**Background**

Security contractors, park rangers and pipeline operators patrol long boundaries where nobody can lay out a runway. They buy from a catalogue and have no workshop of their own. They need a battery-powered patrol drone that takes off and lands vertically, and cruises on a fixed wing. We expect to sell 100 a year.

**Goals**

- Carry payloads of 5 to 10 kg.
- Patrol for 90 minutes with 7 kg. Heavier loads may fly for a shorter time.
- Dash at 40 m/s.
- Weigh 19.5 kg ready to fly without payload, so that two people lift it easily.
- Take the customers' camera gimbals: four M4 screws on a 60 mm square, a body up to 200 mm across and 180 mm high, up to 7 kg, 12 V at up to 5 A, and Ethernet.
- Let the crew change a landing leg in the field.

**Constraints**

- Span 4 m at most. Taken down, no piece is longer than 2.4 m, to fit a van.
- Batteries of 44.4 V, to suit the chargers in use. The crew must be able to isolate them by hand, without tools.
- Gust loads of 4 g with the heaviest take-off mass.
- Use from -10 to 35 °C and in light rain, from flat, firm ground.
- Building cost under 12,000 euros without payload. Tool outlay must stay small enough to recover within the first year's 100 aircraft.

**Design reasoning**

**What the patrol asks for**

Three cases size the aircraft: hover at full mass, a 4 g gust in cruise, and one lift motor at its peak while its partner idles. I size for 29 kg at take-off, which is an estimated 22 kg of aircraft and 7 kg of payload. Each of four rotors then lifts 29 × 9.81 / 4 = 71 N.

**Hovering and cruising with different propellers**

| Layout | At the brief's limits | Verdict |
|---|---|---|
| Four fixed lift rotors and a pusher | Each propeller suits its own job; the stopped rotors add drag | chosen |
| The same four rotors, tilting | 0.216 m pitch × 6,660 rpm / 60 = 24 m/s, short of 40 | needs coarser blades, which hover badly, and tilt joints |
| Tail-sitter | Stands about 2 m tall, and the camera turns through 90 degrees | tips in wind |

The lift propellers are 26 inches. At 20 inches the ideal hover power would rise by 26/20, or 30%. Larger ones do not fit well: the rear discs already reach 18 mm over the wing's trailing edge, about 30 mm above it.

Hover takes an estimated 2.95 N m from each motor, against 3 rated and 5.5 peak. The reserve for control is 5.5 / 2.95 = 1.86, so one rotor pulls at most 133 N.

The pusher propeller has 483 mm of pitch. At 6,000 rpm that is 48 m/s, which leaves some slip at 40. An estimated 41 N of drag at 40 m/s then asks for about 41 × 40 / (0.8 × 628 rad/s) = 3.3 N m. The motor is rated for 2.8 and peaks at 4.5, so top speed is for dashes only.

**A long wing that fits the van**

Endurance wants span. A wing of 2.5 m with the same area would have (3.5/2.5)² = 2 times the induced drag. I take 3.5 m and 1.15 m². With a lift coefficient of 1.3 the wing carries 29 kg from about 18 m/s.

The wing parts 590 mm from the middle, just outboard of the booms. An outer panel with its joiner is about 1.36 m long.

Bending crosses the fuselage in a carbon tube, 24.9 mm outside and 19 inside. At 4 g each wing lifts 569 N, centred about 0.67 m outside the side plate. That makes 381 N m / 1,002 mm³ = 380 MPa, with the wing's own weight left out. The 20 × 18 mm outer spar sees about as much where its joiner ends. A proof load must confirm both.

A round tube cannot hold the wing's pitch. That falls to an aluminium hexagon bar 162 mm behind it. One rear rotor at its peak gives 133 × 564 / 162, or about 460 N, at the bar's end.

**Booms, legs and tail**

Each boom hangs on two M5 bolts, 174 mm apart, under the wing. Its core is a 25 × 22 mm carbon tube. A front rotor at its peak bends it with 133 N × 514 mm = 68 N m, or 111 MPa.

The legs hang from the booms, so the feet stand 1.08 m apart and leave the belly free. The ventral fin is the third foot. A V-tail needs two surfaces where a conventional tail needs three.

At 40 m/s and 20 degrees an aileron asks for about 0.2 × 980 Pa × 0.7 m × (0.075 m)² = 0.8 N m. The linkage is near 1:1, and the servo gives 1.1 rated and 2.3 peak.

**Payload and balance**

The payload plate hangs on four rubber mounts with its face 208 mm above the ground. The middle of the rotors lies 640 mm behind the nose and the middle of the four mounts at 605. Loads over 7 kg fly with smaller packs, which takes weight out of the nose, so they bolt 30 or 60 mm further forward.

**Skins without laminate moulds**

Moulded carbon laminate would be lightest. It also needs a mould set and hours of lay-up for each aircraft. The cost limit decides for formed sheet over plywood frames, foam and carbon tubes. The price is mass.

| Pieces | Material | Process | What it asks of the shape |
|---|---|---|---|
| Fuselage, wing, tail and boom skins, hatches | PC-ABS, 0.5 to 1.2 mm | vacuum forming, routing | open halves, seams backed from inside |
| Wing and tail cores | rigid foam | routing | pockets from below only |
| Frames, ribs, trays | plywood, 3 and 4 mm | laser cutting | flat; frames and trays joined by tenons |
| Legs, fin, tips, ruddervators, fairings | PA12 | powder sintering | hollow, with ways out for powder |
| Aileron ribs | phenolic laminate | laser cutting, reaming | flat |
| Motor mounts, boom blocks, hardpoints | aluminium 6061-T6 | milling | few set-ups |
| Firewall, tail ring, pins | aluminium 6061-T6 | turning | round |
| Payload plate, cooler panels, spar ties | aluminium 6061-T6 | laser cutting | flat |

Motors, propellers, controllers, servos, packs, avionics, carbon tubes and plugs are bought.

**414 amperes and where they run**

Two 20 Ah packs feed a power board, each through a 180 A plug and a 175 A fuse. The four lift controllers are limited to 86 A and the pusher's to 70: 4 × 86 + 70 = 414 A. That exceeds the two fuses' 350 A, so it is for seconds only.

Each controller has its own 80 A fuse and 10 AWG leads. Three 12 AWG phases run on to each motor. The lift controllers lie on slotted panels in the inner wing's underside and blow air through the slots. Wing and boom plugs mate as the pieces go together. Two hoses rise from the airspeed probe to its sensor, so water runs out.

**Building and servicing**

1. Trays, the first three frames, power board and payload mount become one skeleton. It is bonded into the right shell and the left shell closes it. Then both wing joiners go through.
2. Ribs thread onto the spars, foam and leads follow, and the skins close the wing.
3. Booms lift into their sockets and take two bolts each. Outer wings and tail halves follow.
4. Packs go in late and propellers last.

In service a leg comes off with one screw. A cooler panel comes down on slack leads until its controllers can be unplugged. The battery hatch opens on two quarter-turn studs.

**Check against the brief**

- *Payload 5 to 10 kg:* to be tested. Hover at 29 kg leaves only 2% to the motors' rated torque, so it must be measured on a stand; above 3 N m the motors must grow. At 10 kg the packs shrink to 10 Ah each.
- *90 minutes with 7 kg:* to be tested. 85% of 1,776 Wh, less about 220 Wh for hover, at an estimated 700 W gives 110 minutes.
- *40 m/s:* to be tested. At 3.3 / 2.8 = 118% of its rated torque, how long the pusher's motor lasts must be measured.
- *19.5 kg:* missed, at an estimated 22 kg. Sheet and nylon account for most of the excess. Moulded carbon skins would save mass but need the moulds, so the buyer must say whether 22 kg, or 11 kg for each of two people, will do.
- *Gimbal fit:* to be tested. The M4 square, 12 V at 5 A and Ethernet are there, and 180 mm of height leaves 28 mm to the ground. But a 200 mm body hangs on rubber, and in the middle of the mounts it would have only 1.5 mm to the screw boss at the front of the belly opening. So the payload plate has one more row of nuts, and such a body bolts 30 mm further aft, which makes that 31.5 mm. It moves the balance 7 × 30 / 29 = 7 mm aft, and the packs already stand at the first frame and can't slide forward to make up for it, so the trim with a gimbal there has to be worked out again for hover and cruise. The flanges beside the opening leave such a body only about 5 mm a side: its sway on the rubber must be worked out, and the flanges narrowed if it touches.
- *Leg changed in the field:* met for the two boom legs, one screw each; missed for the fin, the third foot, which is bonded on. It must be screwed on instead, with a joint worked out for the landing load.
- *Span:* met, 3.5 m against 4 m. *Longest piece:* met, 2.05 m against 2.4 m, for the fuselage with probe and pusher.
- *44.4 V, isolated by hand:* met. There is no contactor; pulling the two plugs isolates the packs.
- *4 g:* to be tested by proof load.
- *-10 to 35 °C:* to be tested. About 30 W at an estimated 1.3 K/W puts a lift controller's fins at 74 °C on the hottest day. The polystyrene foam round it bears about 75 °C, so the foam's own temperature has to be worked out. At -10 °C the packs must still give (1,050 + 220) / 1,776 = 72% of their energy for 90 minutes, which needs a cold test.
- *Light rain:* to be tested. Two air inlets on top of the battery hatch lie just ahead of the battery plugs; if spray reaches these, the inlets need baffles.
- *Building cost and tool outlay:* not costed. Formed sheet, laser-cut plywood and sintered nylon serve it. Quotes for both are needed before tools are ordered: under 12,000 euros an aircraft, and tools paid back by the first 100.

Three weak spots remain. The pusher's blades pass 14 mm above the ground, so the pad must be flat. A blade that strikes throws splinters, so the autopilot is set to keep the pusher stopped at take-off and landing, and to change between hover and cruise only above 20 m; the lift rotors alone then hold against the wind. A run without propellers must confirm the setting before the first flight. A 10 kg load has only about 41 mm from its middle to the screw boss at the front of the belly opening, so it must be short. Every payload also needs its own belly cover.

**Fin and trim before release**

The model that follows doesn't have the screwed fin. Its joint, and the trim and side gap with a gimbal on the rear nuts, hold up the first delivery.

design.py (build123d, millimetres) builds the pieces and their assembly, and ends with product, the parts list, where each made piece names the folder of its shop programs. Its other words: bodies: what moves as one, the first standing still; joins: how the copies of a body hold; joints: a tree, each at 0 in the pose drawn; loops: pins that close a linkage; cables: drawn only; order: each copy with the way it comes from, and how far; show: about six seconds of the product at work; carries: the load of its use; yearly: how many are made in a year; spec: the ratings, loads, sizes and flows of such a product; drives: what moves each axis; tools: tool points with their payload; balances: it walks, flies, swims or balances. Part 1 of 5:

FILE: design.py
"""An electric fixed-wing patrol drone with four lift rotors and a pusher.

x runs aft from the nose, y to the right wing, z up from the feet. Handed pieces are drawn for the right side.
Of a pair of copies the first is the left one.
"""

import math
from bisect import bisect
from functools import cache

from build123d import *


WALL, SKIN, WING_SKIN, PLY, RIB = 1.2, 0.75, 0.5, 4, 3
BOND, GLUE, SEAM = 0.18, 0.12, 0.5
PRINT_WALL, TIP_WALL, LEG_WALL = 1, 1.3, 1.6

# Fuselage: x, height of its middle, half height, half width, fullness (2 is an ellipse)
HULL = [(0, 203, 6, 6, 2), (2, 203, 15, 15, 2), (8, 203, 29, 28, 2.1), (20, 203, 45, 43, 2.2), (40, 205, 62, 59, 2.3),
        (75, 211, 81, 77, 2.4), (145, 222, 105, 98, 2.4), (220, 230, 119, 111, 2.4), (295, 236, 128, 120, 2.4),
        (370, 241, 132, 124, 2.4), (440, 244, 135, 126, 2.4), (520, 246, 136, 127, 2.4), (700, 247, 133, 125, 2.4),
        (890, 249, 124, 115, 2.4), (1040, 256, 110, 101, 2.4), (1195, 268, 90, 83, 2.4), (1270, 274, 79, 73, 2.4),
        (1425, 288, 58, 55, 2.3), (1500, 294, 50, 48, 2.2), (1650, 302, 39, 38, 2.1), (1755, 306, 34, 34, 2), (1810, 306, 34, 34, 2)]
HULL_END, HULL_DRAFT = 1789, 0.09
NOSE_Z, THRUST_Z = HULL[0][1], HULL[-1][1]
# Hatches: from x, to x, height of the rim, up or down
BATTERY_HATCH = (130, 465, 280, 1)
TOP_HATCH = (530, 835, 358, 1)
BELLY_HATCH = (488, 860, 200, -1)
HATCHES, HATCH_GAP, HATCH_CORNER = (BATTERY_HATCH, TOP_HATCH, BELLY_HATCH), 1, 3
# A ledge laps shell and hatch, and carries the gasket and the fasteners' bosses. Rise: what each rim climbs on 1 of skin
STRIP, LAP, RIM_RISE = 1.2, 12, (0.95, 0.57, 0.97)
RIM_FLANGE = (10, 2)  # width and thickness; it stiffens each side of the belly's opening
GASKET, GASKET_FREE, GASKET_BAND = 1, 1.5, (1.8, 5.8)  # squeezed and free height; from the opening's edge
HATCH_SCREW_IN, HATCH_BOSS, BOSS_SINK, INSERT = 11, (9, 9.5), 0.35, (5, 8)
# The battery hatch covers the isolating plugs, so it opens by hand: two quarter-turn studs, and a bow that hooks its sides
LATCH_IN, LATCH_BOSS, RECEPTACLE, STUD_D, STUD_GRIP, STUD_BAR, STUD_PLAY = 12, (12, 9.5), (8, 8), 6, 8, 2.4, 0.2
BOW_X, BOW_WIDTH, BOW_THICK, BOW_HOOK = 270, 10, 3, 8
DRAIN_D, DRAIN_X, HATCH_DRAIN_X = 4, 478, 520
INLET_X, INLET_TURN, INLET_ROLL = 368, 44, 45
INLET = [(-78, 5.5), (-45, 7), (-20, 13), (0, 16)]  # half of a flush inlet seen from above, from its lip
BELLY_VENTS, BELLY_VENT_WIDTH, BELLY_VENT_RISE = [1260 + 16 * k for k in range(5)], 8, 6
SIDE_VENTS, SIDE_VENT_Z, SIDE_VENT_LENGTH, VENT_WIDTH = [1555 + 16 * k for k in range(4)], 281, 22, 7
SWITCH_X, SWITCH_TURN, SWITCH_PITCH, SWITCH_SINK = 675, -94, 32, 2
GNSS_X, GNSS_Z = 1331, 357
WHIP_X, WHIP_Y, WHIP_Z, WHIP_LENGTH, WHIP_LEAN = 589, -122, 348, 225, 46.5
COAX_Z, MOTOR_LEAD_X, GROMMET_HOLE, GROMMET_BORE = 316, 1754, 13, 10
PITOT_OUT, PITOT_IN, PITOT_D, PITOT_BARBS, PITOT_SCREW_AT = 146, 25, 6, 1.6, 5
BUSH_D, BUSH_SHANK, BUSH_COLLAR, BUSH_NOSE = 9, 12, (12, 2), (8.4, 24)  # collar and nose: diameter, length

# Frames: x, and windows as (y, z, width, height)
FRAMES = [(130, [(0, 258, 104, 64), (0, 190, 124, 44), (0, 137, 44, 14)]),
          (488, [(0, 338, 120, 32), (0, 226, 122, 112), (0, 135, 50, 16), (-99, 250, 20, 100), (99, 250, 20, 100)]),
          (860, [(0, 285, 122, 120), (0, 181, 110, 60), (-93, 250, 14, 70), (93, 250, 14, 70)]),
          (1100, [(0, 261, 136, 156)]),
          (1400, [(0, 287, 78, 82)])]
BATTERY_TRAY_Z, AVIONICS_TRAY_Z, BATTERY_TRAY_WIDTH = 152, 264, 156  # middle planes and width
BEARER_DEPTH, BEARER_TENON = 22, 10
SIDE_Y, SIDE_Z0, SIDE_Z1 = 73, 218, 340
TENON, TENON_PLAY = 20, 0.2
TRAY_TENONS_Y, SIDE_TENONS_Z, SIDE_TENONS_X, SIDE_TENON = (-34, 34), (240, 318), (536, 674, 812), 36

# Equipment. The packs slide on their tray to trim the aircraft
PACK, PACK_X, PACK_Y, MAT = (170, 76, 126), 219, 38.5, (150, 24, 3)
STRAPS_X, STRAP_WIDTH, STRAP_THICK = (208, 276), 25, 1.5
BATTERY_PLUG, BATTERY_PLUG_Y, BATTERY_PLUG_Z, POLE_PITCH = (32, 16), 30, 301, 12
BOARD, BOARD_CORNER, BOARD_X, STANDOFF, STANDOFF_STUD = (180, 116, 2), 4, 690, 10, 6
GUARD, GUARD_GAP, GUARD_FRONT, GUARD_BEND, GUARD_PLAY = 1, 20, 596, 2, 0.5
BOARD_HOLES = [(x, y) for x in (-84, 2, 84) for y in (-52, 52)]
BATTERY_PADS_X, OUTPUT_PADS_X, OUTPUT_PITCH, WIRE_HOLE = -60, 19, 21.5, 4.6
BRANCH_PLUG, BRANCH_POLES, POWER_PLUG_LENGTH, POWER_SOCKET_HIGH = (20, 10), 11, 12, 13
FUSE_X, FUSE_Y, BRANCH_FUSE_X, BRANCH_FUSE_PITCH = -77, 23, -10, 19
FUSE_PITCH, FUSE_HOLE, FUSE_BLADE, FUSE_BODY = 30, 5.3, (41, 12, 0.8), (16, 12, 8)  # bolt-down MIDI fuse, ISO 8820-5 SF 30
TERMINAL, TERMINAL_SPIGOT, TERMINAL_HOLE, FUSE_SCREW, FUSE_WASHER = (11, 5), 7, 7.2, 7, (11, 1)
BOARD_PLUGS_X, BOARD_PLUGS_Y = 83, {"radio": 36, "autopilot": 14, "servos": -14, "payload": -36}
AUTOPILOT, AUTOPILOT_X, FOAM = (94, 44, 30), 548, 3
HUB, HUB_X, HUB_PORTS = (36, 70, 16), 743, (11, 14, 27)  # the servos' regulator; its sockets along, and across in two rows
RADIO, RADIO_X, RADIO_Y = (60, 46, 20), 827, -9
AIRSPEED, AIRSPEED_Z, HOSE_PITCH = (20, 30, 12), 219, 10
RECEIVER, RECEIVER_X, RECEIVER_Y = (40, 22, 10), 837, 35
ESC, ESC_BODY, ESC_FEET, ESC_PILLARS = (84, 42, 25), 11, [(20, 18), (-20, -18)], [(-38, 12), (38, -12)]
ESC_THREAD, PUSHER_ESC_X, PUSHER_LEADS_Y = 8, 812, 60
SUPPLY_PLUG, MOTOR_PLUG, ESC_STEP, ESC_PORT_Z = (28, 9), (26, 9), 10, 5.5
# The payload hangs below all else in the belly, with room for a body of 200 across. Its dampers stand on ears of the tray
PAYLOAD_X, PAYLOAD_PITCH, PAYLOAD_SHIFT, PAYLOAD_ROWS = sum(SIDE_TENONS_X[:2]) / 2, 60, 30, 6
PAYLOAD_PLATE, PAYLOAD_ARM, PAYLOAD_BLEND, PAYLOAD_SPACER, PAYLOAD_SOCKET_AT, PAYLOAD_PLUG_D = 4, 24, 12, 30, (548, -45), 15
DAMPER_Y, DAMPER_D, DAMPER_H, SUNK_HEAD = 90, 20, 20, 9
DAMPERS = [(x - PAYLOAD_X, y) for x in SIDE_TENONS_X[:2] for y in (-DAMPER_Y, DAMPER_Y)]
PAYLOAD_NUTS = [(PAYLOAD_PITCH / 2 + (1 - k) * PAYLOAD_SHIFT, j * PAYLOAD_PITCH / 2) for k in range(PAYLOAD_ROWS) for j in (-1, 1)]

# Aerofoils: thickness and camber as shares of the chord; half thickness of the trailing edge
WING_FOIL, TAIL_FOIL, FIN_FOIL, LEG_FOIL, BLADE_FOIL = (0.128, 0.022), (0.1, 0), (0.085, 0), (0.18, 0), (0.09, 0.04)
EDGE = 1.3

# Wing. Panels are two rows of (span, leading edge, trailing edge)
SPAR_X, WING_Z, INCIDENCE, DIHEDRAL = 628, 312, 1.5, 2.8
ROOT, BREAK, BREAK_GAP, OUTER_SPAN = 140, 590, 1.9, 1020
INNER = ((ROOT, 495, 902), (BREAK, 522, 878), WING_FOIL)
OUTER = ((0, 522, 877), (OUTER_SPAN, 602, 877), WING_FOIL)
WING_TIP = [(0, 602, 877, 0), (30, 610, 876, 2), (60, 631, 874, 9), (85, 661, 872, 19), (105, 697, 869, 31),
            (120, 741, 866, 42), (131, 792, 863, 50), (136, 838, 861, 53)]  # span, leading and trailing edge, rise
FAIRING = [(60, 6), (80, 6), (100, 5.8), (112, 4.4), (122, 2.1), (131, 0.6), (ROOT - SEAM, 0)]  # y, and how far it swells
FAIRING_SPLIT = 756  # two lengths that fit the printer
SPIGOT = 12  # tips and tail roots are pieces of their own that enter the skins
SPAR_Z, SPAR_D, SPAR_BORE, JOINER_D, JOINER_IN = 9.5, 28, 25, 24.9, 200
REAR_X, REAR_Z, REAR_D, REAR_BORE, PIN_D, PIN_LENGTH, PIN_IN, LOCK_IN = 790, 5.3, 12, 10.2, 10, 95, 30, 15
TONGUE, TONGUE_LENGTH = 6, 2.8  # each pin is clocked by a tongue and stops on its shoulders
PIN_THREAD, WASHER_D, WASHER = 11, 12, 1.6
REAR_JOINER, REAR_JOINER_HOLE = 13, 16  # across its flats; it passes clear through shells and fairings
FITTING_BOND, KEY_WAY_D = 0.15, 10  # the glue line between aluminium and carbon; the plugged holes over bolts and lock screws
OUTER_SPAR_X, OUTER_SPAR_Z, OUTER_SPAR_D = 662, 4.5, 20
PLUG_X, PLUG_Z, ROOT_PLUG, SERVO_PLUG_D = 711, 7, (76, 12), 10
BOOM_PLUG_Z, BOOM_PLUG_LENGTH, BOOM_SOCKET_HIGH = 302, 10, 20  # they mate as the boom is lifted into place
INNER_RIBS = [ROOT + RIB / 2, 357, 543.4, BREAK - RIB / 2]  # the third is the hardpoints' stop
OUTER_RIBS = {1: RIB / 2, 2: 65, 3: 178, 4: 276.5, 7: 629.5, 9: 982.5}  # by station
HINGE_X, HINGE_Z, HINGE_D, HINGE_BORE, HINGE_PLAY, HINGE_LAP, HINGE_POINT = 802, 5, 2.5, 2.55, 0.25, 4.5, 0.8
HINGE_BUSH_D, BUSH_GRIP, BUSHED_RIBS = 4, 0.08, (4, 7, 9)  # ribs that stand in the weather bear the wire in pressed polymer bushes
COLLAR_D, COLLAR_LENGTH, KEY_HOLE = 8, 5, 3.4  # a bonded collar's set screw locks each hinge wire
AILERON_MID, AILERON_LENGTH, AILERON_GAP, AILERON_NOSE, AILERON_THROW = OUTER_RIBS[7], 700, 1.5, 9.5, 20
AILERON_CHORD = OUTER[0][2] - HINGE_X
AILERON_RIBS, NOSE_WALL, NOSE_BACK, GUIDE_BORE = (-348, -185, -3.4, 3.4, 185, 348), 0.8, 4, 4
WEB_X = 788.5
TIE, INNER_TIE, TIE_RIM, WIRE_GRIP = 4, 6, 4.2, 7  # ties between the spars; room for pliers round a hinge wire
# Foam cores: what is left off at the trailing edge; ways from below as (from x, to x, height of the roof)
CORE_TAIL, CORE_CORNER, BAY_ROOFS, SLACK_ROOM, TAIL_SERVO_ROOM = 20, 6.5, (3, 9, 5), 20, (68, 54, 7)
SUPPLY_WAY, LEAD_WAY, LOOP_WAY, ESC_BAY = (22, 22), (704, 718, 19.5), (675, 781, 13.5), (661, 760, 19.5)  # the first: width, roof
SERVO_WAY, HINGE_WAY, SERVO_LEAD_Z, LEAD_HOLE_Z = (702, 720, 10), (783, 807, 9.5), 17.3, 14
CELL_WIDTHS, CELL_WEB, CELL_ROOF, CORE_NOSE, CORE_THIN = (14, 30), 4, 3, 14, 11  # lightening cells, and what stays solid
COOLER_X, COOLER_Y, COOLER, COOLER_SLOTS, ESC_PITCH = 711, 421.5, (116, 111, 2), 8, 48
COOLER_SCREWS, APRON = (104, 101), 1.2
CONTROLLERS_X = [COOLER_X + k * ESC_PITCH / 2 for k in (-1, 1)]

# Servo bays: the cover's outer face is z = 0, y points outboard
COVER, COVER_SCREWS, FRAME_THICK, FRAME_LAP, FRAME_BOSS = (72, 76, 1.5), (60, 67), 2, 6, 7.5
AILERON_BAY, TAIL_BAY = (722, 426), (1627, 140)
SERVO, SERVO_SHAFT, SERVO_TOP, SERVO_EARS = (35.5, 32.5, 15), 9, 12, (-12.5, 30)  # mini servo
SERVO_Z = COVER[2] + SERVO[2] / 2
SERVO_JACK, SERVO_JACK_LENGTH = (10, 6), 6
ARM, ARM_Y, ARM_THICK, BALL_WIDTH = 24, 16, 3, 7
BALL_Y = ARM_Y + ARM_THICK / 2 + BALL_WIDTH / 2
HORN_BACK, HORN_EYE, PUSHROD, LINK_LENGTH = 6, (3, -14.5), 60, 22

# Booms: the origin is on the front rotor's axis, at the height of the boom's middle
ROTOR_X, ROTOR_PITCH, BOOM_Y, BOOM_Z = 89, 1103, 555, 277
BOOM_HALF, BOOM_HIGH, BOOM_CORNER, POD_R, POD_BLEND, BOOM_DRAFT = 23, 22, 17, 62, 110, 1.5
POD_OPENING, MOTOR_OPENING = 50, 96
PYLON = [(435, 16), (465, 23), (490, 28), (510, 34), (530, 38), (600, 39), (700, 39), (800, 37), (850, 33), (885, 27),
         (905, 21), (925, 15)]  # x, height
PYLON_HALF, PYLON_WALL, BOOM_WINDOW = 22, 1, (692, 204, 38)
CORE_D, CORE_FROM = 25, 54
CROSS_PIN, CROSS_PIN_HOLE, MOUNT_PIN_X = (3, 28), 3.05, 70  # pins that clock all that sits on the core
HARDPOINT_PIN, HARDPOINT_PIN_IN, HARDPOINT_PIN_Z = (3, 8), 5, 6
BOOM_STRIP = (840, 12, 1)  # laps the seam of the shells from inside
MOUNT_TOP, MOUNT_D, MOUNT_NECK, MOUNT_LENGTH, MOUNT_FLOOR = 6, 56, 29, 86, 4
MOUNT_BOTTOM, MOUNT_STEP, MOUNT_HOLE, MOUNT_WALL = WALL + GLUE - BOOM_HIGH, 50, 22, 2
BOOM_BOLTS_X, HARDPOINT_Z, HARDPOINT_WIDTH, HARDPOINT_SEAT, BOOM_BOLTS, BOLT_GRIP = (603, 777), 304.5, 20, 7, (40, 25), 11.5
LEG = ((BOOM_HIGH + BOND, 462, 577), (272, 543, 603), LEG_FOIL)
LEG_LEAN, PAD, TOE = 16, (62, 13, 3), 3
LEG_BLEND = [(15, 4.8), (20, 4.4), (25, 2.4), (31, 0.8), (42, 0), (62, 0)]  # depth under the boom's axis, and how far the root swells
LEG_SOCKET_X, LEG_SOCKET, LEG_SLOT, LEG_PLAY = 504, (30, 14, 58), (38, 18), 0.15  # the tongue's length, width and depth
LEG_SPAR_D, LEG_SPAR_LENGTH, LEG_SPAR_TOP, LEG_SWEEP, LEG_SPAR_FIT = 10, 215, (499, 18), 14, 0.05  # its top: x, depth
LEG_SCREW, LEG_SCREW_SEAT = (513, 33), 9.5  # x, depth; from the leg's middle
BLOCK_LENGTH, RING_WALL = 20, 3
SADDLE_WALL, SADDLE_RING, SADDLE_GRIP = 1.5, 16, (4.5, 2)  # grip: behind the plugs, and under their leads

LIFT_BASE_CIRCLE, LIFT_PROP_CIRCLE, LIFT_SEAT, LIFT_HUB, PROP_PLATE = 40, 20, 54, 10, 2
LIFT_BLADE = [(12, 22), (45, 38), (90, 58), (140, 60), (210, 49), (280, 33), (318, 21), (330, 9)]  # radius, chord
LIFT_PITCH, LIFT_ANGLES = 216, (-60, -65, -45, -175)
PUSHER_X, PUSHER_BASE_CIRCLE, PUSHER_SEAT, PUSHER_HUB, PUSHER_WASHER = 1792, 30, 80, 16, 3
PUSHER_BLADE = [(12, 22), (40, 28), (80, 44), (125, 46), (185, 36), (245, 23), (282, 13), (292, 7)]
PUSHER_PITCH, PUSHER_ANGLE = 483, 42.5
FIREWALL_LENGTH, FIREWALL_THICK, FIREWALL_SPIGOT, FIREWALL_BORE, FIREWALL_SCREWS_X = 28, 4, 62.2, 54, 1772
FIREWALL_D, FIREWALL_HOLE, FIREWALL_FLANGE = 68, 16, 2.8
RING_D, RING_BORE, RING_LENGTH, SCREW_WINDOW = 65.3, 62.3, 24, 6.5  # bonded in the cone, so the screws clamp metal only

# Tail: the origin is on the thrust line
TAIL_ANGLE = 35
TAIL = ((70, 1470, 1751), (412, 1613, 1800), TAIL_FOIL)
TAIL_TIP = [(0, 1613, 1800, 0), (20, 1624, 1803, 0), (38, 1640, 1805, 0), (53, 1658, 1807, 0), (66, 1680, 1809, 0),
            (76, 1706, 1810, 0), (82, 1738, 1811, 0), (84, 1770, 1811, 0)]
TAIL_HINGE, TAIL_LAP, RUDDER_GAP, RUDDER_THROW = (1682, 1750), 3, 2, 25
RUDDER_RIBS, RUDDER_PLAY = (156, 241, 326), 1  # play: at each thrust collar, as the nylon grows more with heat than the tail
TAIL_SPAR_X, TAIL_SPAR_D, TAIL_RIB_Y, TAIL_PLUG_X, TAIL_PLUG_Y = 1575, 10, 250, 1615, 54
TAIL_PIN_X, TAIL_PIN_D, TAIL_LOCK_Y, TAIL_SOCKET_Y = 1655, 8, 59, 10
TAIL_FIT, TAIL_WEB_AHEAD, TAIL_COLLAR_AT = 0.05, 11, 7
TAIL_GUSSET, TAIL_LEAD_WAY, TAIL_LEAD_Z = (8, 30), (14, 6), 18  # thickness and height; its slot for the servos' leads
FIN = [(280, 1456, 1742), (234, 1496, 1750), (150, 1569, 1763), (75, 1634, 1774), (45, 1660, 1778), (26, 1678, 1781),
       (12, 1699, 1783), (PAD[2], 1724, 1784)]  # z, leading and trailing edge
DOWEL_D, DOWEL_LENGTH, FIN_DRAINS_X = 8, 110, (1540, 1615)

MIN, MID, MAX = Align.MIN, Align.CENTER, Align.MAX
UP, DOWN = (MID, MID, MIN), (MID, MID, MAX)


# Curves and bodies

def ease(rows, x):
    """The row at x, on curves through the given rows that never overshoot them."""
    rates = [[(v - u) / (b[0] - a[0]) for u, v in zip(a, b)] for a, b in zip(rows, rows[1:])]
    inner = [[2 * p * q / (p + q) if p * q > 0 else 0 for p, q in zip(a, b)] for a, b in zip(rates, rates[1:])]
    slopes = [rates[0], *inner, rates[-1]]
    k = min(max(bisect([r[0] for r in rows], x) - 1, 0), len(rows) - 2)
    h = rows[k + 1][0] - rows[k][0]
    t = (x - rows[k][0]) / h
    return [(1 + 2 * t) * (1 - t) ** 2 * a + t * (1 - t) ** 2 * h * p + t * t * (3 - 2 * t) * b + t * t * (t - 1) * h * q
            for a, b, p, q in zip(rows[k], rows[k + 1], slopes[k], slopes[k + 1])]


def curve(points):
    return Edge.make_spline(points, parameters=list(range(len(points))))


def lines(*points):
    return [Edge.make_line(a, b) for a, b in zip(points, points[1:])]


def oval(turn, fullness):
    """A point of the unit superellipse: its cosine and sine part."""
    c, s = math.cos(turn), math.sin(turn)
    r = (abs(c) ** fullness + abs(s) ** fullness) ** (-1 / fullness)
    return r * c, r * s


def hull_rate(x, column):
    return (ease(HULL, x + 0.1)[column] - ease(HULL, x - 0.1)[column]) / 0.2


def hull_point(x, turn, inset=0.0):
    """A point of the fuselage's section at x; turn runs from the crown over the right side."""
    _, mid, high, wide, fullness = ease(HULL, x)
    up, out = oval(turn, fullness)
    high -= inset * math.hypot(1, hull_rate(x, 2) + up * hull_rate(x, 1))
    wide -= inset * math.hypot(1, hull_rate(x, 3))
    return Vector(x, wide * out, mid + high * up * (1 - HULL_DRAFT * (fullness - 2) * abs(out)))


def hull_section(x, inset=0.0):
    return Wire([curve([hull_point(x, side * math.pi * k / 16, inset) for k in range(17)]) for side in (1, -1)])


@cache
def hull(inset=0.0):
    """The fuselage as a solid, its skin moved inward by inset."""
    stations = [200 * (k / 12) ** 2 for k in range(12)] + [200 + (HULL[-2][0] - 200) * k / 23
                                                           for k in range(24)] + [1770, 1790, HULL[-1][0]]
    sections = []
    for x in stations:
        slant = math.atan(hull_rate(x, 2))
        sections.append(hull_section(x, inset * math.cos(slant) ** 2).translate((inset * math.sin(slant), 0, 0)))
    return Solid.make_loft(sections)


def station(panel, span):
    """Leading edge, trailing edge and aerofoil of a straight-tapered panel at that span."""
    a, b, foil = panel
    t = (span - a[0]) / (b[0] - a[0])
    return a[1] + t * (b[1] - a[1]), a[2] + t * (b[2] - a[2]), foil


def height(place, x, side, edge=EDGE):
    """The height of an aerofoil's upper (side 1) or lower (side -1) surface over its chord."""
    lead, trail, (thick, camber) = place
    u = max((x - lead) / (trail - lead), 0)
    half = 5 * thick * (0.2969 * u ** 0.5 - 0.126 * u - 0.3516 * u ** 2 + 0.2843 * u ** 3 - 0.1036 * u ** 4) * (1 - 0.1 * u)
    return (trail - lead) * (side * half + 4 * camber * u * (1 - u)) + side * edge * u


def flank(place, span, side, inset=0.0, end=None, rise=0.0, edge=EDGE):
    """Points of one surface from the nose to x = end, moved inward by inset."""
    lead, end = place[0], end or place[1]

    def point(x):
        way = Vector(0.002, 0, height(place, x + 0.001, side, edge) - height(place, x - 0.001, side, edge)).normalized()
        return Vector(x, span, height(place, x, side, edge)) + Vector(way.Z, 0, -way.X) * (side * inset)

    first = max([lead] + [x for k in range(1, 60) if side * point(x := lead + k / 10).Z <= 0])
    shares = [(k / 18) ** 1.5 if inset >= PRINT_WALL else 1 - math.cos(math.pi * k / 36) for k in range(1, 19)]
    points = [point(first + (end - first) * share) for share in shares]
    nose = Vector(point(first).X if first > lead else lead + inset, span, 0)
    return [p + Vector(0, 0, rise) for p in (nose, *points)]


def aerofoil(place, span, inset=0.0, end=None, rise=0.0, edge=EDGE):
    upper, lower = (flank(place, span, side, inset, end, rise, edge) for side in (1, -1))
    return Wire([curve(upper), *lines(upper[-1], lower[-1]), curve(lower[::-1])])


def sheet(panel):
    return SKIN if panel == TAIL else WING_SKIN


def skin(panel, side):
    """The upper or lower skin of a panel, with a lip at the trailing edge."""
    sections = []
    for span in (panel[0][0], panel[1][0]):
        place, rim = station(panel, span), side * BOND / 2
        outer, inner = flank(place, span, side), flank(place, span, side, sheet(panel), place[1] - sheet(panel))
        outer[0].Z = inner[0].Z = rim
        lip = lines(outer[-1], (outer[-1].X, span, rim), (inner[-1].X, span, rim), inner[-1])
        sections.append(Wire([curve(outer), *lip, curve(inner[::-1]), *lines(inner[0], outer[0])]))
    return Solid.make_loft(sections, ruled=True)


def rib_plane(span):
    """The middle plane of a rib: its sketches read x and height."""
    return Plane.XZ.offset(-span)


def rib_outline(panel, span, end):
    face = Face(aerofoil(station(panel, span + RIB / 2), 0, sheet(panel) + GLUE, end))
    return Plane.XZ.to_local_coords(face)


def rib_window(panel, span, start, end, margin=5.5):
    place = station(panel, span)
    corners = [(x, height(place, x, side) - side * margin) for x, side in ((start, -1), (end, -1), (end, 1), (start, 1))]
    face = Face(Wire.make_polygon(corners))
    return face.fillet_2d(3, face.vertices())


def wedge_angle(nose, chord):
    return math.asin(nose / math.hypot(chord, EDGE)) - math.atan(EDGE / chord)


def wedge(nose, chord, inset=0.0, end=None):
    """A control surface's section in XY: a round nose about the hinge, and straight flanks to x = end."""
    slope, r, end = wedge_angle(nose, chord), nose - inset, end or chord
    x, y, tail = r * math.sin(slope), r * math.cos(slope), r / math.cos(slope) - end * math.tan(slope)
    return Wire([Edge.make_three_point_arc((x, y), (-r, 0), (x, -y)), *lines((x, -y), (end, -tail), (end, tail), (x, y))])


def tail_hinge(span):
    return TAIL_HINGE[0] + (TAIL_HINGE[1] - TAIL_HINGE[0]) * (span - TAIL[0][0]) / (TAIL[1][0] - TAIL[0][0])


def rudder_size(span):
    """The ruddervator's nose radius and chord."""
    place = station(TAIL, span)
    return height(place, tail_hinge(span), 1) - 0.9, place[1] - tail_hinge(span)


def rod(start, way, d, length):
    return Solid.make_cylinder(d / 2, length, Plane(start, z_dir=way))


def block(x0, x1, y0, y1, z0, z1):
    return Solid.make_box(abs(x1 - x0), abs(y1 - y0), abs(z1 - z0), Plane((min(x0, x1), min(y0, y1), min(z0, z1))))


def mirrored(right):
    with BuildPart() as piece:
        add(right)
        mirror(about=Plane.XZ, mode=Mode.REPLACE)
    return piece.part


# Places

def spot(place, x=0, y=0, z=0):
    return (place * Pos(x, y, z)).position


def toward(place, x=0, y=0, z=0):
    return spot(place, x, y, z) - place.position


def left(v):
    return Vector(v.X, -v.Y, v.Z)


def both(place, turn=Location()):
    """The left and the right place of a symmetric piece; turn brings it onto its own mirror image."""
    plane = Plane(place)
    return [Location(Plane(left(plane.origin), left(plane.x_dir), left(plane.z_dir))) * turn, place]


def bay_place(panel, x, span, cover):
    """A flat cover in the lower skin, whose frame lies on the skin's inside."""
    dx, dy = cover[0] / 2 + FRAME_LAP, cover[1] / 2 + FRAME_LAP
    grid = [Vector(x + i * dx, span + j * dy, height(station(panel, span + j * dy), x + i * dx, -1) + sheet(panel))
            for i in (-1, 0, 1) for j in (-1, 0, 1)]
    along, across = grid[7] - grid[1], grid[5] - grid[3]
    plane = Plane(grid[4], along, along.cross(across))
    return Location(plane) * Pos(0, 0, max(plane.to_local_coords(p).Z for p in grid) - cover[2])


def on_hull(x, turn, inset=0.0):
    """A place on the crown (turn 0) or keel (turn pi): z points out of the fuselage, x aft."""
    way = hull_point(x + 1, turn, inset) - hull_point(x - 1, turn, inset)
    return Location(Plane(hull_point(x, turn, inset), way, Vector(-way.Z, 0, way.X) * math.cos(turn)))


def on_flank(x, turn):
    """A place on the fuselage's side: z points out of it, x round it."""
    along, around = hull_point(x + 1, turn) - hull_point(x - 1, turn), hull_point(x, turn + 0.1) - hull_point(x, turn - 0.1)
    return Location(Plane(hull_point(x, turn), around, along.cross(around)))


def turn_at(x, z, inset=0.0):
    """How far round from the crown the fuselage's side has that height."""
    low, high = 0, math.pi
    for _ in range(30):
        middle = (low + high) / 2
        low, high = (middle, high) if hull_point(x, middle, inset).Z > z else (low, middle)
    return low


def hatch_screws(hatch):
    """One at each end, and two on each side; the battery hatch has only its two studs."""
    start, end, rim, way = hatch
    rise, inward = RIM_RISE[HATCHES.index(hatch)], LATCH_IN if hatch == BATTERY_HATCH else HATCH_SCREW_IN
    z = rim + way * (inward * rise + (WALL + GASKET) * math.sqrt(1 - rise ** 2))
    ends = [on_hull(x, 0 if way > 0 else math.pi) for x in (start + inward, end - inward)]
    sides = [on_flank(x, hand * turn_at(x, z)) for x in (start + (end - start) * k / 4 for k in (1, 3)) for hand in (-1, 1)]
    return [place * Pos(0, 0, 0.05) for place in ends + sides * (hatch != BATTERY_HATCH)]


def hatch_hole(hatch):
    return STUD_D + 0.5 if hatch == BATTERY_HATCH else 4.5


ALONG_X, ALONG_Y, INBOARD, OVER, ROUND = Rot(0, 90, 0), Rot(-90, 0, 0), Rot(90, 0, 0), Rot(180, 0, 0), Rot(0, 0, 180)
AT_WING = Pos(SPAR_X, 0, WING_Z) * Rot(0, INCIDENCE, 0) * Pos(-SPAR_X, 0, 0)
AT_OUTER = AT_WING * Pos(0, BREAK + BREAK_GAP, 0) * Rot(DIHEDRAL, 0, 0)
AT_AILERON = AT_OUTER * Pos(HINGE_X, AILERON_MID, HINGE_Z) * Rot(0, math.degrees(math.atan(HINGE_Z / AILERON_CHORD)), 0)
AT_TAIL = Pos(0, 0, THRUST_Z) * Rot(TAIL_ANGLE, 0, 0)
AT_BOOM = Pos(ROTOR_X, BOOM_Y, BOOM_Z)
AT_PUSHER = Pos(PUSHER_X, 0, THRUST_Z) * ALONG_Y * Rot(0, 90, 0)
AT_INLET = Pos(hull_point(INLET_X, math.radians(INLET_TURN)))
AT_COOLER = AT_WING * bay_place(INNER, COOLER_X, COOLER_Y, COOLER)
SPAR, REAR, PLUG = spot(AT_WING, SPAR_X, 0, SPAR_Z), spot(AT_WING, REAR_X, 0, REAR_Z), spot(AT_WING, PLUG_X, 0, PLUG_Z)
TAIL_HINGE_WAY = Vector(TAIL_HINGE[1] - TAIL_HINGE[0], TAIL[1][0] - TAIL[0][0], 0).normalized()
AT_SWITCH = on_flank(SWITCH_X, math.radians(SWITCH_TURN)) * Pos(0, 0, 0.05)
SWITCH_Z = AT_SWITCH.position.Z
TRAY_TOP, TRAY_BOTTOM = AVIONICS_TRAY_Z + PLY / 2, AVIONICS_TRAY_Z - PLY / 2
BOARD_Z, BEARER_TOP, PACK_Z = TRAY_BOTTOM - STANDOFF, BATTERY_TRAY_Z - PLY / 2, BATTERY_TRAY_Z + PLY / 2 + MAT[2]
AT_PUSHER_ESC = Pos(PUSHER_ESC_X, 0, TRAY_BOTTOM) * OVER * Rot(0, 0, 90)
LATCHES, HATCH_SCREWS = hatch_screws(BATTERY_HATCH), hatch_screws(TOP_HATCH) + hatch_screws(BELLY_HATCH)
TO_BOSS = Pos(0, 0, -WALL - BOSS_SINK)
FIREWALL_TURNS = (45, 135, 225, 315)
FIREWALL_SCREWS = [Pos(FIREWALL_SCREWS_X, 0, THRUST_Z) * Rot(-turn, 0, 0) * Pos(0, 0, RING_D / 2) for turn in FIREWALL_TURNS]


# Fuselage

@cache
def hull_skin():
    with BuildPart() as shell:
        add(hull())
        add(hull(WALL), mode=Mode.SUBTRACT)
    return shell.part


def hatch_room(hatch, gap=0.0):
    start, end, rim, way = hatch
    room = block(start + gap, end - gap, -200, 200, rim + way * gap, rim + way * 200)
    return room if gap else room.fillet(HATCH_CORNER, room.edges().filter_by(Axis.Y))


def shell_windows(is_left):
    """What is routed through a fuselage half from the side, as x and z."""
    with BuildSketch() as windows:
        with Locations((SPAR.X, SPAR.Z)):
            Circle(JOINER_D / 2 + 0.3)
        with Locations((REAR.X, REAR.Z)):
            Circle(REAR_JOINER_HOLE / 2)
        with Locations((PLUG.X, PLUG.Z)):
            RectangleRounded(ROOT_PLUG[0] - 4, 22, 6)
        with Locations(*[(x, SIDE_VENT_Z) for x in SIDE_VENTS]):
            SlotOverall(SIDE_VENT_LENGTH, VENT_WIDTH, rotation=90)
        for x in BELLY_VENTS:
            with Locations((x, hull_point(x, math.pi).Z + BELLY_VENT_RISE - 8)):
                SlotOverall(16, BELLY_VENT_WIDTH, rotation=90)
        if is_left:
            with Locations((WHIP_X, COAX_Z), (SWITCH_X, SWITCH_Z)):
                Circle(6)
    return windows.sketch


def shell_holes(is_left):
    """Holes that are drilled in a jig, drawn for the right half: a point outside, the way in, the diameter."""
    tail = ((TAIL_SPAR_X, TAIL_SPAR_D + 0.5), (TAIL_PLUG_X, SERVO_PLUG_D + 0.2), (TAIL_PIN_X, TAIL_PIN_D + 0.5))
    holes = [(spot(AT_TAIL, x, 52), toward(AT_TAIL, y=-1), d) for x, d in tail]
    holes += [(spot(place, z=4), toward(place, z=-1), SCREW_WINDOW) for place in FIREWALL_SCREWS[:2]]
    holes += [(hull_point(x, math.pi) - Vector(0, 0, 4), Vector(0, 0, 1), DOWEL_D + 0.5) for x in (TAIL_SPAR_X, TAIL_PIN_X)]
    holes += [(hull_point(MOTOR_LEAD_X, math.pi) - Vector(0, 0, 4), Vector(0, 0, 1), GROMMET_HOLE),
              (hull_point(DRAIN_X, math.pi) - Vector(0, 0, 2), Vector(0, 0, 1), DRAIN_D),
              (hull_point(GNSS_X, 0) + Vector(0, 0, 4), Vector(0, 0, -1), 18)]
    if is_left:
        holes += [(left(spot(AT_SWITCH, k * SWITCH_PITCH / 2, 0, 2)), Vector(0, -1, 0), 2.9) for k in (-1, 1)]
    return holes


def shell(is_left):
    body, windows = hull_skin(), shell_windows(is_left)
    with BuildPart() as half:
        add(body)
        add(block(-10, HULL_END, BOND / 2, 200, 0, 500), mode=Mode.INTERSECT)
        add([hatch_room(hatch) for hatch in HATCHES], mode=Mode.SUBTRACT)
        with BuildSketch(Plane.XZ):
            add(windows)
        extrude(amount=-200, mode=Mode.SUBTRACT)
        add(rod((-5, 0, NOSE_Z), (1, 0, 0), BUSH_D + 0.2, 12), mode=Mode.SUBTRACT)
        add([rod(start, way, d, 24) for start, way, d in shell_holes(is_left)], mode=Mode.SUBTRACT)
    return half.part


def make_right_shell():
    return shell(False)


def make_left_shell():
    return mirrored(shell(True))


def inlet_outline(grow=0.0):
    corners = [(x, side * y) for side in (1, -1) for x, y in INLET[::side]]
    face = Face(Wire.make_polygon(corners[::-1]))
    face = face.fillet_2d(5.2, face.vertices())
    return Face(face.outer_wire().offset_2d(grow)) if grow else face


def hatch_cover(hatch, openings=()):
    body = hull_skin()
    with BuildPart() as cover:
        add(body)
        add(hatch_room(hatch, HATCH_GAP), mode=Mode.INTERSECT)
        add([rod(spot(place, z=2), toward(place, z=-1), hatch_hole(hatch), 6) for place in hatch_screws(hatch)], mode=Mode.SUBTRACT)
        for face in openings:
            extrude(face, amount=40, both=True, mode=Mode.SUBTRACT)
    return cover.part


def make_battery_hatch():
    return hatch_cover(BATTERY_HATCH, [place * inlet_outline() for place in both(AT_INLET)])


def make_top_hatch():
    return hatch_cover(TOP_HATCH)


def make_belly_hatch():
    return hatch_cover(BELLY_HATCH, [Pos(hull_point(HATCH_DRAIN_X, math.pi)) * Face(Wire.make_circle(DRAIN_D / 2))])


@cache
def make_right_inlet():
    """The ramp and cheeks of a flush cooling inlet, under the battery hatch's opening."""
    floor = Plane(AT_INLET * Rot(-INLET_ROLL, 0, 0) * Pos(0, 0, -17) * Rot(0, 3, 0))
    outside, inside, room = AT_INLET * inlet_outline(2.5), AT_INLET * inlet_outline(), hull(WALL + GLUE)
    with BuildPart() as inlet:
        extrude(outside, amount=50, both=True)
        split(bisect_by=floor.offset(-PRINT_WALL))
        add(room, mode=Mode.INTERSECT)
        with BuildPart(mode=Mode.SUBTRACT):
            extrude(inside, amount=50, both=True)
            add(AT_INLET * block(-2, 9, -10, 10, -50, 50))
            split(bisect_by=floor)
    return inlet.part


def make_left_inlet():
    return mirrored(make_right_inlet())


def hatch_zone(hatch, inward):
    """The hatch's opening, made smaller by inward along the skin."""
    start, end, rim, way = hatch
    return block(start + inward, end - inward, -200, 200, rim + way * inward * RIM_RISE[HATCHES.index(hatch)], rim + way * (200 - inward))


def rim_flanges(hatch):
    """A flange along the free edge of each side of a ledge, from frame to frame."""
    start, end, rim, way = hatch
    (width, thick), inset = RIM_FLANGE, WALL + GASKET + STRIP / 2
    z, first, last = rim + way * (LAP * RIM_RISE[HATCHES.index(hatch)] - thick / 2), start + PLY, end - PLY
    root = [(x, hull_point(x, turn_at(x, z, inset), inset).Y) for x in (first + (last - first) * k / 8 for k in range(9))]
    edge = [(x, y - width) for x, y in root]
    with BuildPart() as flanges:
        with BuildSketch(Plane.XY.offset(z)):
            with BuildLine():
                Spline(root)
                Spline(edge)
                Line(root[0], edge[0])
                Line(root[-1], edge[-1])
            make_face()
            mirror(about=Plane.XZ)
        extrude(amount=thick / 2, both=True)
    return flanges.part


def ledge(hatch):
    """Bonded under the shell's rim, and stepped down under the hatch by the gasket's height. It ends at a frame."""
    outside, under_shell, seat, inside = (hull(WALL + inset) for inset in (GLUE, GLUE + STRIP, GASKET, GASKET + STRIP))
    bosses = [place * TO_BOSS for place in hatch_screws(hatch)]
    size, bore = (LATCH_BOSS, RECEPTACLE[0] + 2 * GLUE) if hatch == BATTERY_HATCH else (HATCH_BOSS, INSERT[0])
    with BuildPart() as rim:
        add(hatch_zone(hatch, -LAP) - hatch_zone(hatch, LAP))
        add([block(x - LAP - 1, x + PLY / 2 + 0.1, -200, 200, 0, 600) for x, _ in FRAMES if x == hatch[0]]
            + [block(x - PLY / 2 - 0.1, x + LAP + 1, -200, 200, 0, 600) for x, _ in FRAMES if x == hatch[1]]
            + [hatch_zone(hatch, LAP + 1)], mode=Mode.SUBTRACT)
        add(outside, mode=Mode.INTERSECT)
        add(inside, mode=Mode.SUBTRACT)
        add(hatch_zone(hatch, 0) - seat, mode=Mode.SUBTRACT)
        add(under_shell - hatch_zone(hatch, -3), mode=Mode.SUBTRACT)
        if hatch == BELLY_HATCH:
            add(rim_flanges(hatch))
        add([rod(boss.position, toward(boss, z=-1), *size) for boss in bosses])
        add([rod(spot(boss, z=1), toward(boss, z=-1), bore, size[1] + 2) for boss in bosses], mode=Mode.SUBTRACT)
    return rim.part


def make_battery_ledge():
    return ledge(BATTERY_HATCH)


def make_top_ledge():
    return ledge(TOP_HATCH)


def make_belly_ledge():
    return ledge(BELLY_HATCH)


def make_hatch_bow():
    """Bonded in the battery hatch; its ends hook behind the ledge, and keep the hatch's sides on the gasket."""
    outside, inside = hull(WALL + GLUE), hull(WALL + GLUE + BOW_THICK)
    front, back, top = BOW_X - BOW_WIDTH / 2, BOW_X + BOW_WIDTH / 2, BATTERY_HATCH[2] + LAP * RIM_RISE[0]
    behind = WALL + GASKET + STRIP + 0.25
    edge = [(x, hull_point(x, turn_at(x, top, behind), behind).Y) for x in (front, back)]
    with BuildPart() as bow:
        add(outside)
        add(block(front, back, -200, 200, top + 1, 500), mode=Mode.INTERSECT)
        add(inside, mode=Mode.SUBTRACT)
        with BuildSketch(Plane.XY.offset(top - BOW_HOOK)):
            Polygon(*[(x, y - BOW_THICK) for x, y in edge], *edge[::-1], align=None)
            mirror(about=Plane.XZ)
        extrude(amount=BOW_HOOK + 5)
        chamfer(bow.edges().group_by(Axis.Z)[0], 0.8)
    return bow.part


def gasket(hatch):
    """Foam tape on the ledge, at its free height: the hatch squeezes it by a third."""
    outside, inside = hull(WALL + GASKET - GASKET_FREE), hull(WALL + GASKET)
    with BuildPart() as tape:
        add(hatch_zone(hatch, GASKET_BAND[0]) - hatch_zone(hatch, GASKET_BAND[1]))
        add(outside, mode=Mode.INTERSECT)
        add(inside, mode=Mode.SUBTRACT)
    return tape.part


# Strips that lap the fuselage's seam from inside, from frame to frame
FRAME_FACES = [x + side * (PLY / 2 + 0.1) for x, _ in FRAMES for side in (-1, 1)]
CROWN_STRIPS = [(BUSH_SHANK + 0.1, FRAME_FACES[0]), FRAME_FACES[5:7], FRAME_FACES[7:9], (FRAME_FACES[9], HULL_END - RING_LENGTH - 0.2)]
KEEL_STRIPS = [CROWN_STRIPS[0], FRAME_FACES[1:3], *CROWN_STRIPS[1:3], (FRAME_FACES[9], TAIL_SPAR_X - LAP)]


def seam_strip(start, end, way):
    """Under the crown (way 1) or on the keel; it widens round the antenna's hole and the vents."""
    outside, inside, vents = hull(WALL + GLUE), hull(WALL + GLUE + STRIP), shell_windows(False)
    middle = ease(HULL, (start + end) / 2)[1]
    has_antenna, has_vents = way > 0 and start < GNSS_X < end, way < 0 and start < BELLY_VENTS[0] < end
    with BuildPart() as strip:
        with BuildSketch(Plane.XY.offset(middle)):
            with Locations(((start + end) / 2, 0)):
                Rectangle(end - start, 2 * LAP)
            if has_antenna:
                with Locations((GNSS_X, 0)):
                    Circle(9 + LAP)
                    Circle(9, mode=Mode.SUBTRACT)
            if has_vents:
                with Locations((BELLY_VENTS[2], 0)):
                    RectangleRounded(BELLY_VENTS[-1] - BELLY_VENTS[0] + 2 * LAP, 84, 6)
            if way < 0 and start < DRAIN_X < end:
                with Locations((DRAIN_X, 0)):
                    Circle(DRAIN_D / 2, mode=Mode.SUBTRACT)
        extrude(amount=way * 200)
        add(outside, mode=Mode.INTERSECT)
        add(inside, mode=Mode.SUBTRACT)
        if has_vents:
            extrude(Plane.XZ * vents, amount=60, both=True, mode=Mode.SUBTRACT)
    return strip.part


def make_crown_strip_1():
    return seam_strip(*CROWN_STRIPS[0], 1)


def make_crown_strip_2():
    return seam_strip(*CROWN_STRIPS[1], 1)


def make_crown_strip_3():
    return seam_strip(*CROWN_STRIPS[2], 1)


def make_crown_strip_4():
    return seam_strip(*CROWN_STRIPS[3], 1)


def make_keel_strip_1():
    return seam_strip(*KEEL_STRIPS[0], -1)


def make_keel_strip_2():
    return seam_strip(*KEEL_STRIPS[1], -1)


def make_keel_strip_3():
    return seam_strip(*KEEL_STRIPS[2], -1)


def make_keel_strip_4():
    return seam_strip(*KEEL_STRIPS[3], -1)


def make_keel_strip_5():
    return seam_strip(*KEEL_STRIPS[4], -1)


def frame(number):
    x, windows = FRAMES[number]
    narrow = x + math.copysign(PLY / 2, x - 520)
    outline = Plane.YZ.offset(narrow).to_local_coords(Face(hull_section(narrow, WALL + GLUE)))
    with BuildPart() as plate:
        with BuildSketch(Plane.YZ.offset(x)):
            add(outline)
            for y, z, wide, high in windows:
                with Locations((y, z)):
                    RectangleRounded(wide, high, min(wide, high) * 0.45, mode=Mode.SUBTRACT)
            if number in (0, 1):
                with Locations(*[(y, BATTERY_TRAY_Z) for y in TRAY_TENONS_Y]):
                    Rectangle(TENON + TENON_PLAY, PLY + TENON_PLAY, mode=Mode.SUBTRACT)
                with Locations(*[(y, BEARER_TOP - BEARER_TENON / 2) for y in (-PACK_Y, PACK_Y)]):
                    Rectangle(PLY + TENON_PLAY, BEARER_TENON + TENON_PLAY, mode=Mode.SUBTRACT)
            if number in (1, 2):
                with Locations(*[(y, z) for y in (-SIDE_Y, SIDE_Y) for z in SIDE_TENONS_Z]):
                    Rectangle(PLY + TENON_PLAY, TENON + TENON_PLAY, mode=Mode.SUBTRACT)
            if number == 1:
                with Locations((-BATTERY_PLUG_Y, BATTERY_PLUG_Z), (BATTERY_PLUG_Y, BATTERY_PLUG_Z)):
                    Rectangle(BATTERY_PLUG[0] + TENON_PLAY, BATTERY_PLUG[1] + TENON_PLAY, mode=Mode.SUBTRACT)
        extrude(amount=PLY / 2, both=True)
    return plate.part


def make_frame_1():
    return frame(0)


def make_frame_2():
    return frame(1)


def make_frame_3():
    return frame(2)


def make_frame_4():
    return frame(3)


def make_frame_5():
    return frame(4)


def between(first, second):
    """The middle and the clear length between two frames."""
    return (FRAMES[first][0] + FRAMES[second][0]) / 2, FRAMES[second][0] - FRAMES[first][0] - PLY

def make_side_plate():
    middle, length = between(1, 2)
    with BuildPart() as plate:
        with BuildSketch(Plane.XZ):
            with Locations((middle, (SIDE_Z0 + SIDE_Z1) / 2)):
                Rectangle(length, SIDE_Z1 - SIDE_Z0)
            with Locations(*[(middle, z) for z in SIDE_TENONS_Z]):
                Rectangle(length + 2 * PLY, TENON)
            with Locations((SPAR.X, SPAR.Z)):
                Circle(24)
                Circle(JOINER_D / 2 + 0.08, mode=Mode.SUBTRACT)
            with Locations((REAR.X, REAR.Z)):
                RegularPolygon(REAR_JOINER / 2 + 0.08, 6, major_radius=False, rotation=-INCIDENCE, mode=Mode.SUBTRACT)
            with Locations(*[(x, AVIONICS_TRAY_Z) for x in SIDE_TENONS_X]):
                Rectangle(SIDE_TENON + TENON_PLAY, PLY + TENON_PLAY, mode=Mode.SUBTRACT)
            with Locations((551, 303), (PLUG.X, 305)):
                RectangleRounded(98, 50, 12, mode=Mode.SUBTRACT)
            with Locations((middle, 240)), GridLocations(114, 0, 3, 1):
                SlotOverall(98, 22, mode=Mode.SUBTRACT)
        extrude(amount=PLY / 2, both=True)
    return plate.part


def make_battery_tray():
    """Narrowed toward the nose; the straps lie in notches of its edges."""
    middle, length = between(0, 1)
    front, back, half = middle - length / 2, middle + length / 2, BATTERY_TRAY_WIDTH / 2
    edge = [(front, half - 14), (STRAPS_X[0] - STRAP_WIDTH, half), (back, half)]
    with BuildPart() as tray:
        with BuildSketch():
            Polygon(*[(x, -y) for x, y in edge], *edge[::-1], align=None)
            with Locations(*[(middle, y) for y in TRAY_TENONS_Y]):
                Rectangle(length + 2 * PLY, TENON)
            with Locations(*[(x, y) for x in STRAPS_X for y in (-half, half)]):
                Rectangle(STRAP_WIDTH + 2, 2 * STRAP_THICK + TENON_PLAY, mode=Mode.SUBTRACT)
            with Locations((PACK_X, 0), (back - 90, 0)):
                RectangleRounded(140, 50, 15, mode=Mode.SUBTRACT)
            with Locations((back - 90, -58), (back - 90, 58)):
                SlotOverall(140, 20, mode=Mode.SUBTRACT)
        extrude(amount=PLY / 2, both=True)
    return tray.part


def make_tray_bearer():
    """A beam under each pack; z = 0 is the tray's underside."""
    middle, length = between(0, 1)
    front, back = middle - length / 2, middle + length / 2
    with BuildPart() as bearer:
        with BuildSketch(Plane.XZ):
            Polygon((front, 0), (front, -14), (front + 40, -BEARER_DEPTH), (back, -BEARER_DEPTH), (back, 0), align=None)
            with Locations((middle, -BEARER_TENON / 2)):
                Rectangle(length + 2 * PLY, BEARER_TENON)
            with Locations(*[(x, 0) for x in STRAPS_X]):
                Rectangle(STRAP_WIDTH + 2, 2 * STRAP_THICK + 2, mode=Mode.SUBTRACT)
        extrude(amount=PLY / 2, both=True)
    return bearer.part


def make_battery_mat():
    with BuildPart() as mat:
        with BuildSketch():
            RectangleRounded(*MAT[:2], 4)
        extrude(amount=MAT[2])
    return mat.part


def make_avionics_tray():
    """Power board and pusher controller hang under it; four of its tenons stand out as ears for the payload's dampers."""
    middle, length = between(1, 2)
    with BuildPart() as tray:
        with BuildSketch():
            with Locations((middle, 0)):
                Rectangle(length, 2 * SIDE_Y - PLY)
            with Locations((SIDE_TENONS_X[2], 0)):
                Rectangle(SIDE_TENON, 2 * SIDE_Y + PLY)
            with Locations(*[(x, 0) for x in SIDE_TENONS_X[:2]]):
                RectangleRounded(SIDE_TENON, 2 * DAMPER_Y + DAMPER_D, 6)
            with Locations((BOARD_X, 0)):
                with Locations(*BOARD_HOLES):
                    Circle(1.7, mode=Mode.SUBTRACT)
                with Locations((BATTERY_PADS_X, 0)):
                    RectangleRounded(BATTERY_PLUG[1] + 6, 2 * BATTERY_PLUG_Y + BATTERY_PLUG[0] + 6, 4, mode=Mode.SUBTRACT)
                with Locations((OUTPUT_PADS_X, 0)):
                    RectangleRounded(BRANCH_PLUG[1] + 6, 4 * OUTPUT_PITCH + BRANCH_PLUG[0] + 4, 3, mode=Mode.SUBTRACT)
                with Locations((BOARD_PLUGS_X, 0)):
                    RectangleRounded(16, 88, 2, mode=Mode.SUBTRACT)
                with Locations(((BATTERY_PADS_X + OUTPUT_PADS_X) / 2, 0)):
                    RectangleRounded(44, 84, 10, mode=Mode.SUBTRACT)
            with Locations((PAYLOAD_X, 0)), Locations(*DAMPERS):
                Circle(2.25, mode=Mode.SUBTRACT)
            with Locations(PAYLOAD_SOCKET_AT):
                Circle(PAYLOAD_PLUG_D / 2 + 0.1, mode=Mode.SUBTRACT)
            with Locations(*[tuple(spot(AT_PUSHER_ESC, *foot))[:2] for foot in ESC_FEET]):
                Circle(1.7, mode=Mode.SUBTRACT)
            with Locations((PUSHER_ESC_X, PUSHER_LEADS_Y - 4)):
                RectangleRounded(26, 18, 3, mode=Mode.SUBTRACT)
        extrude(amount=PLY / 2, both=True)
    return tray.part


def make_payload_plate():
    """Gimbals and cargo hooks bolt to four M4 clinch nuts on a 60 square, in the middle or, if they are heavy, one or two rows further forward.
    Bodies of 200 across bolt one row further aft, clear of the belly ledge's front boss.

    Nothing stands proud of its underside, z = -PAYLOAD_PLATE. A payload brings its own belly cover, for the belly hatch's inserts.
    """
    length = (PAYLOAD_ROWS - 1) * PAYLOAD_SHIFT
    middle, edge = (PAYLOAD_PITCH - length) / 2 + PAYLOAD_SHIFT, (PAYLOAD_PITCH + PAYLOAD_ARM) / 2
    with BuildPart() as plate:
        with BuildSketch() as plan:
            with Locations((middle, 0)):
                RectangleRounded(length + PAYLOAD_ARM, PAYLOAD_PITCH + PAYLOAD_ARM, PAYLOAD_ARM / 2)
            for tip in map(Vector, DAMPERS):
                root = Vector(min(PAYLOAD_NUTS, key=lambda nut: (tip - Vector(nut)).length))
                SlotCenterPoint((root + tip) / 2, tip, PAYLOAD_ARM - 2)
            fillet([v for v in plan.vertices() if math.isclose(abs(v.Y), edge) and abs(v.X - middle) < length / 2 - 1], PAYLOAD_BLEND)
            with Locations((middle, 0)):
                RectangleRounded(length - PAYLOAD_ARM, PAYLOAD_PITCH - PAYLOAD_ARM, 8, mode=Mode.SUBTRACT)
            with Locations(*PAYLOAD_NUTS):
                Circle(2.7, mode=Mode.SUBTRACT)
        extrude(amount=-PAYLOAD_PLATE)
        with Locations(*[Pos(x, y, -PAYLOAD_PLATE) * OVER for x, y in DAMPERS]):
            CounterSinkHole(2.25, SUNK_HEAD / 2, counter_sink_angle=90)
    return plate.part


# The board's power sockets: x, y, and the side on which plus lies. Its fuses: x, y, and how they are turned
FEED_SOCKETS = [(BATTERY_PADS_X, k * BATTERY_PLUG_Y, k) for k in (-1, 1)]
BRANCH_SOCKETS = [(OUTPUT_PADS_X, k * OUTPUT_PITCH, -1 if k > 0 else 1) for k in range(-2, 3)]
PACK_FUSES, BRANCH_FUSES = [(FUSE_X, k * FUSE_Y, 90) for k in (-1, 1)], [(BRANCH_FUSE_X, k * BRANCH_FUSE_PITCH, 0) for k in range(-2, 3)]
FUSE_BOLTS = [Pos(x, y) * Rot(0, 0, turn) * Pos(k * FUSE_PITCH / 2, 0) for x, y, turn in PACK_FUSES + BRANCH_FUSES for k in (-1, 1)]


def make_power_board():
    with BuildPart() as board:
        with BuildSketch():
            RectangleRounded(*BOARD[:2], BOARD_CORNER)
            with Locations(*BOARD_HOLES):
                Circle(1.6, mode=Mode.SUBTRACT)
            for sockets, pitch in ((FEED_SOCKETS, POLE_PITCH), (BRANCH_SOCKETS, BRANCH_POLES)):
                with Locations(*[(x, y) for x, y, _ in sockets]), GridLocations(0, pitch, 1, 2):
                    Circle(WIRE_HOLE / 2, mode=Mode.SUBTRACT)
            with Locations(*FUSE_BOLTS):
                Circle(TERMINAL_HOLE / 2, mode=Mode.SUBTRACT)
        extrude(amount=BOARD[2])
    return board.part


# The guard's outside: where it ends at the third frame, its half width between the side plates, its height up to the tray
GUARD_BACK, GUARD_HALF = FRAMES[2][0] - PLY / 2 - GUARD_PLAY, SIDE_Y - PLY / 2 - GUARD_PLAY
GUARD_HIGH = GUARD + GUARD_GAP + BOARD[2] + STANDOFF - GUARD_PLAY


def make_board_guard():
    """A tub round the board and the pusher's controller, against spray, grit and tools; its air leaves aft, through the frame."""
    bend = GUARD_BEND + GUARD

    def flange(plane, length):
        """The wall stands on the sketch's y axis, and the floor lies toward its x."""
        with BuildPart() as wall:
            with BuildSketch(plane):
                with Locations((bend, bend)):
                    Circle(bend)
                    Circle(GUARD_BEND, mode=Mode.SUBTRACT)
                Rectangle(bend, bend, align=(MIN, MIN), mode=Mode.INTERSECT)
                with Locations((0, bend)):
                    Rectangle(GUARD, GUARD_HIGH - bend, align=(MIN, MIN))
            extrude(amount=length / 2, both=True)
        return wall.part

    middle, length = (GUARD_FRONT + bend + GUARD_BACK) / 2, GUARD_BACK - GUARD_FRONT - bend
    walls = [flange(Plane((middle, side * GUARD_HALF, 0), (0, -side, 0), (-side, 0, 0)), length) for side in (-1, 1)]
    walls.append(flange(Plane((GUARD_FRONT, 0, 0), (1, 0, 0), (0, -1, 0)), 2 * (GUARD_HALF - bend)))
    with BuildPart() as guard:
        with BuildSketch():
            with Locations((middle, 0)):
                Rectangle(length, 2 * (GUARD_HALF - bend))
            with Locations((BOARD_X, 0)), Locations(*BOARD_HOLES):
                Circle(1.7, mode=Mode.SUBTRACT)
        extrude(amount=GUARD)
        add(walls)
    return guard.part


def make_autopilot_pad():
    with BuildPart() as pad:
        with BuildSketch():
            RectangleRounded(AUTOPILOT[0] - 4, AUTOPILOT[1] - 4, 4)
        extrude(amount=FOAM)
    return pad.part


def make_switch_plate():
    with BuildPart() as plate:
        with BuildSketch():
            SlotOverall(SWITCH_PITCH + 14, 20)
            Circle(5.5, mode=Mode.SUBTRACT)
            with GridLocations(SWITCH_PITCH, 0, 2, 1):
                Circle(1.45, mode=Mode.SUBTRACT)
        extrude(amount=2)
    return plate.part


def make_pitot_bush():
    with BuildPart() as bush:
        with BuildSketch(Plane.XZ):
            bore, shank, collar = PITOT_D / 2 + 0.05, BUSH_D / 2, BUSH_COLLAR[0] / 2
            Polygon((bore, -BUSH_SHANK), (shank - 0.4, -BUSH_SHANK), (shank, 0.4 - BUSH_SHANK), (shank, 0), (collar, 0),
                    (collar, BUSH_COLLAR[1]),
                    (BUSH_NOSE[0] / 2, BUSH_NOSE[1]), (bore, BUSH_NOSE[1]), align=None)
        revolve(axis=Axis.Z)
        add(rod((0, 0, PITOT_SCREW_AT), (1, 0, 0), 3, BUSH_COLLAR[0]), mode=Mode.SUBTRACT)
    return bush.part


def make_nose_block():
    """Backs the nose's skin, and grips the probe's bush over the whole shank."""
    room = hull(WALL + GLUE)
    with BuildPart() as backing:
        add(room)
        add(block(0, BUSH_SHANK, -60, 60, NOSE_Z - 60, NOSE_Z + 60), mode=Mode.INTERSECT)
        add(rod((0, 0, NOSE_Z), (1, 0, 0), BUSH_D + 0.2, BUSH_SHANK), mode=Mode.SUBTRACT)
    return backing.part


def nut_trap(flats, depth):
    """A pocket that keeps a nut from turning, from z = 0 downward."""
    with BuildPart() as trap:
        with BuildSketch():
            RegularPolygon(flats / 2 + 0.1, 6, major_radius=False)
        extrude(amount=-depth)
    return trap.part


def tube(d, bore, length):
    with BuildPart() as stock:
        with BuildSketch():
            Circle(d / 2)
            if bore:
                Circle(bore / 2, mode=Mode.SUBTRACT)
        extrude(amount=length)
    return stock.part


def joiner(bore, length):
    """A ground tube with a lead-in at both ends."""
    stock = tube(JOINER_D, bore, length)
    with BuildPart() as piece:
        add(stock)
        chamfer(piece.edges().filter_by(GeomType.CIRCLE).group_by(SortBy.RADIUS)[-1], 0.8)
    return piece.part


def make_pitot_tube():
    """The total pressure enters at the tip, the static pressure by a ring of holes; each has a barb for its hose."""
    length = PITOT_OUT + PITOT_IN
    with BuildPart() as probe:
        Cylinder(PITOT_D / 2, length, align=UP)
        fillet(probe.edges().sort_by(Axis.Z)[0], 1.8)
        Cylinder(1, 30, align=UP, mode=Mode.SUBTRACT)
        with Locations((0, 0, 6 * PITOT_D)), PolarLocations(PITOT_D / 2, 4):
            Cylinder(0.4, 2, rotation=(0, 90, 0), mode=Mode.SUBTRACT)
        with Locations((0, -PITOT_BARBS, length), (0, PITOT_BARBS, length)):
            Cylinder(1, 8, align=UP)
    return probe.part


def make_antenna_boss():
    grown, trap = hull(-GLUE), nut_trap(13, 9)
    with BuildPart() as boss:
        with Locations((GNSS_X, 0, GNSS_Z)):
            Cone(29, 22, 22, align=DOWN)
            Cylinder(4.2, 5, align=DOWN, mode=Mode.SUBTRACT)
        with Locations((GNSS_X, 0, GNSS_Z - 3)):
            add(trap, mode=Mode.SUBTRACT)
        with Locations((GNSS_X, 0, GNSS_Z - 7)):
            Cylinder(17, 22, align=DOWN, mode=Mode.SUBTRACT)
        add(grown, mode=Mode.SUBTRACT)
    return boss.part
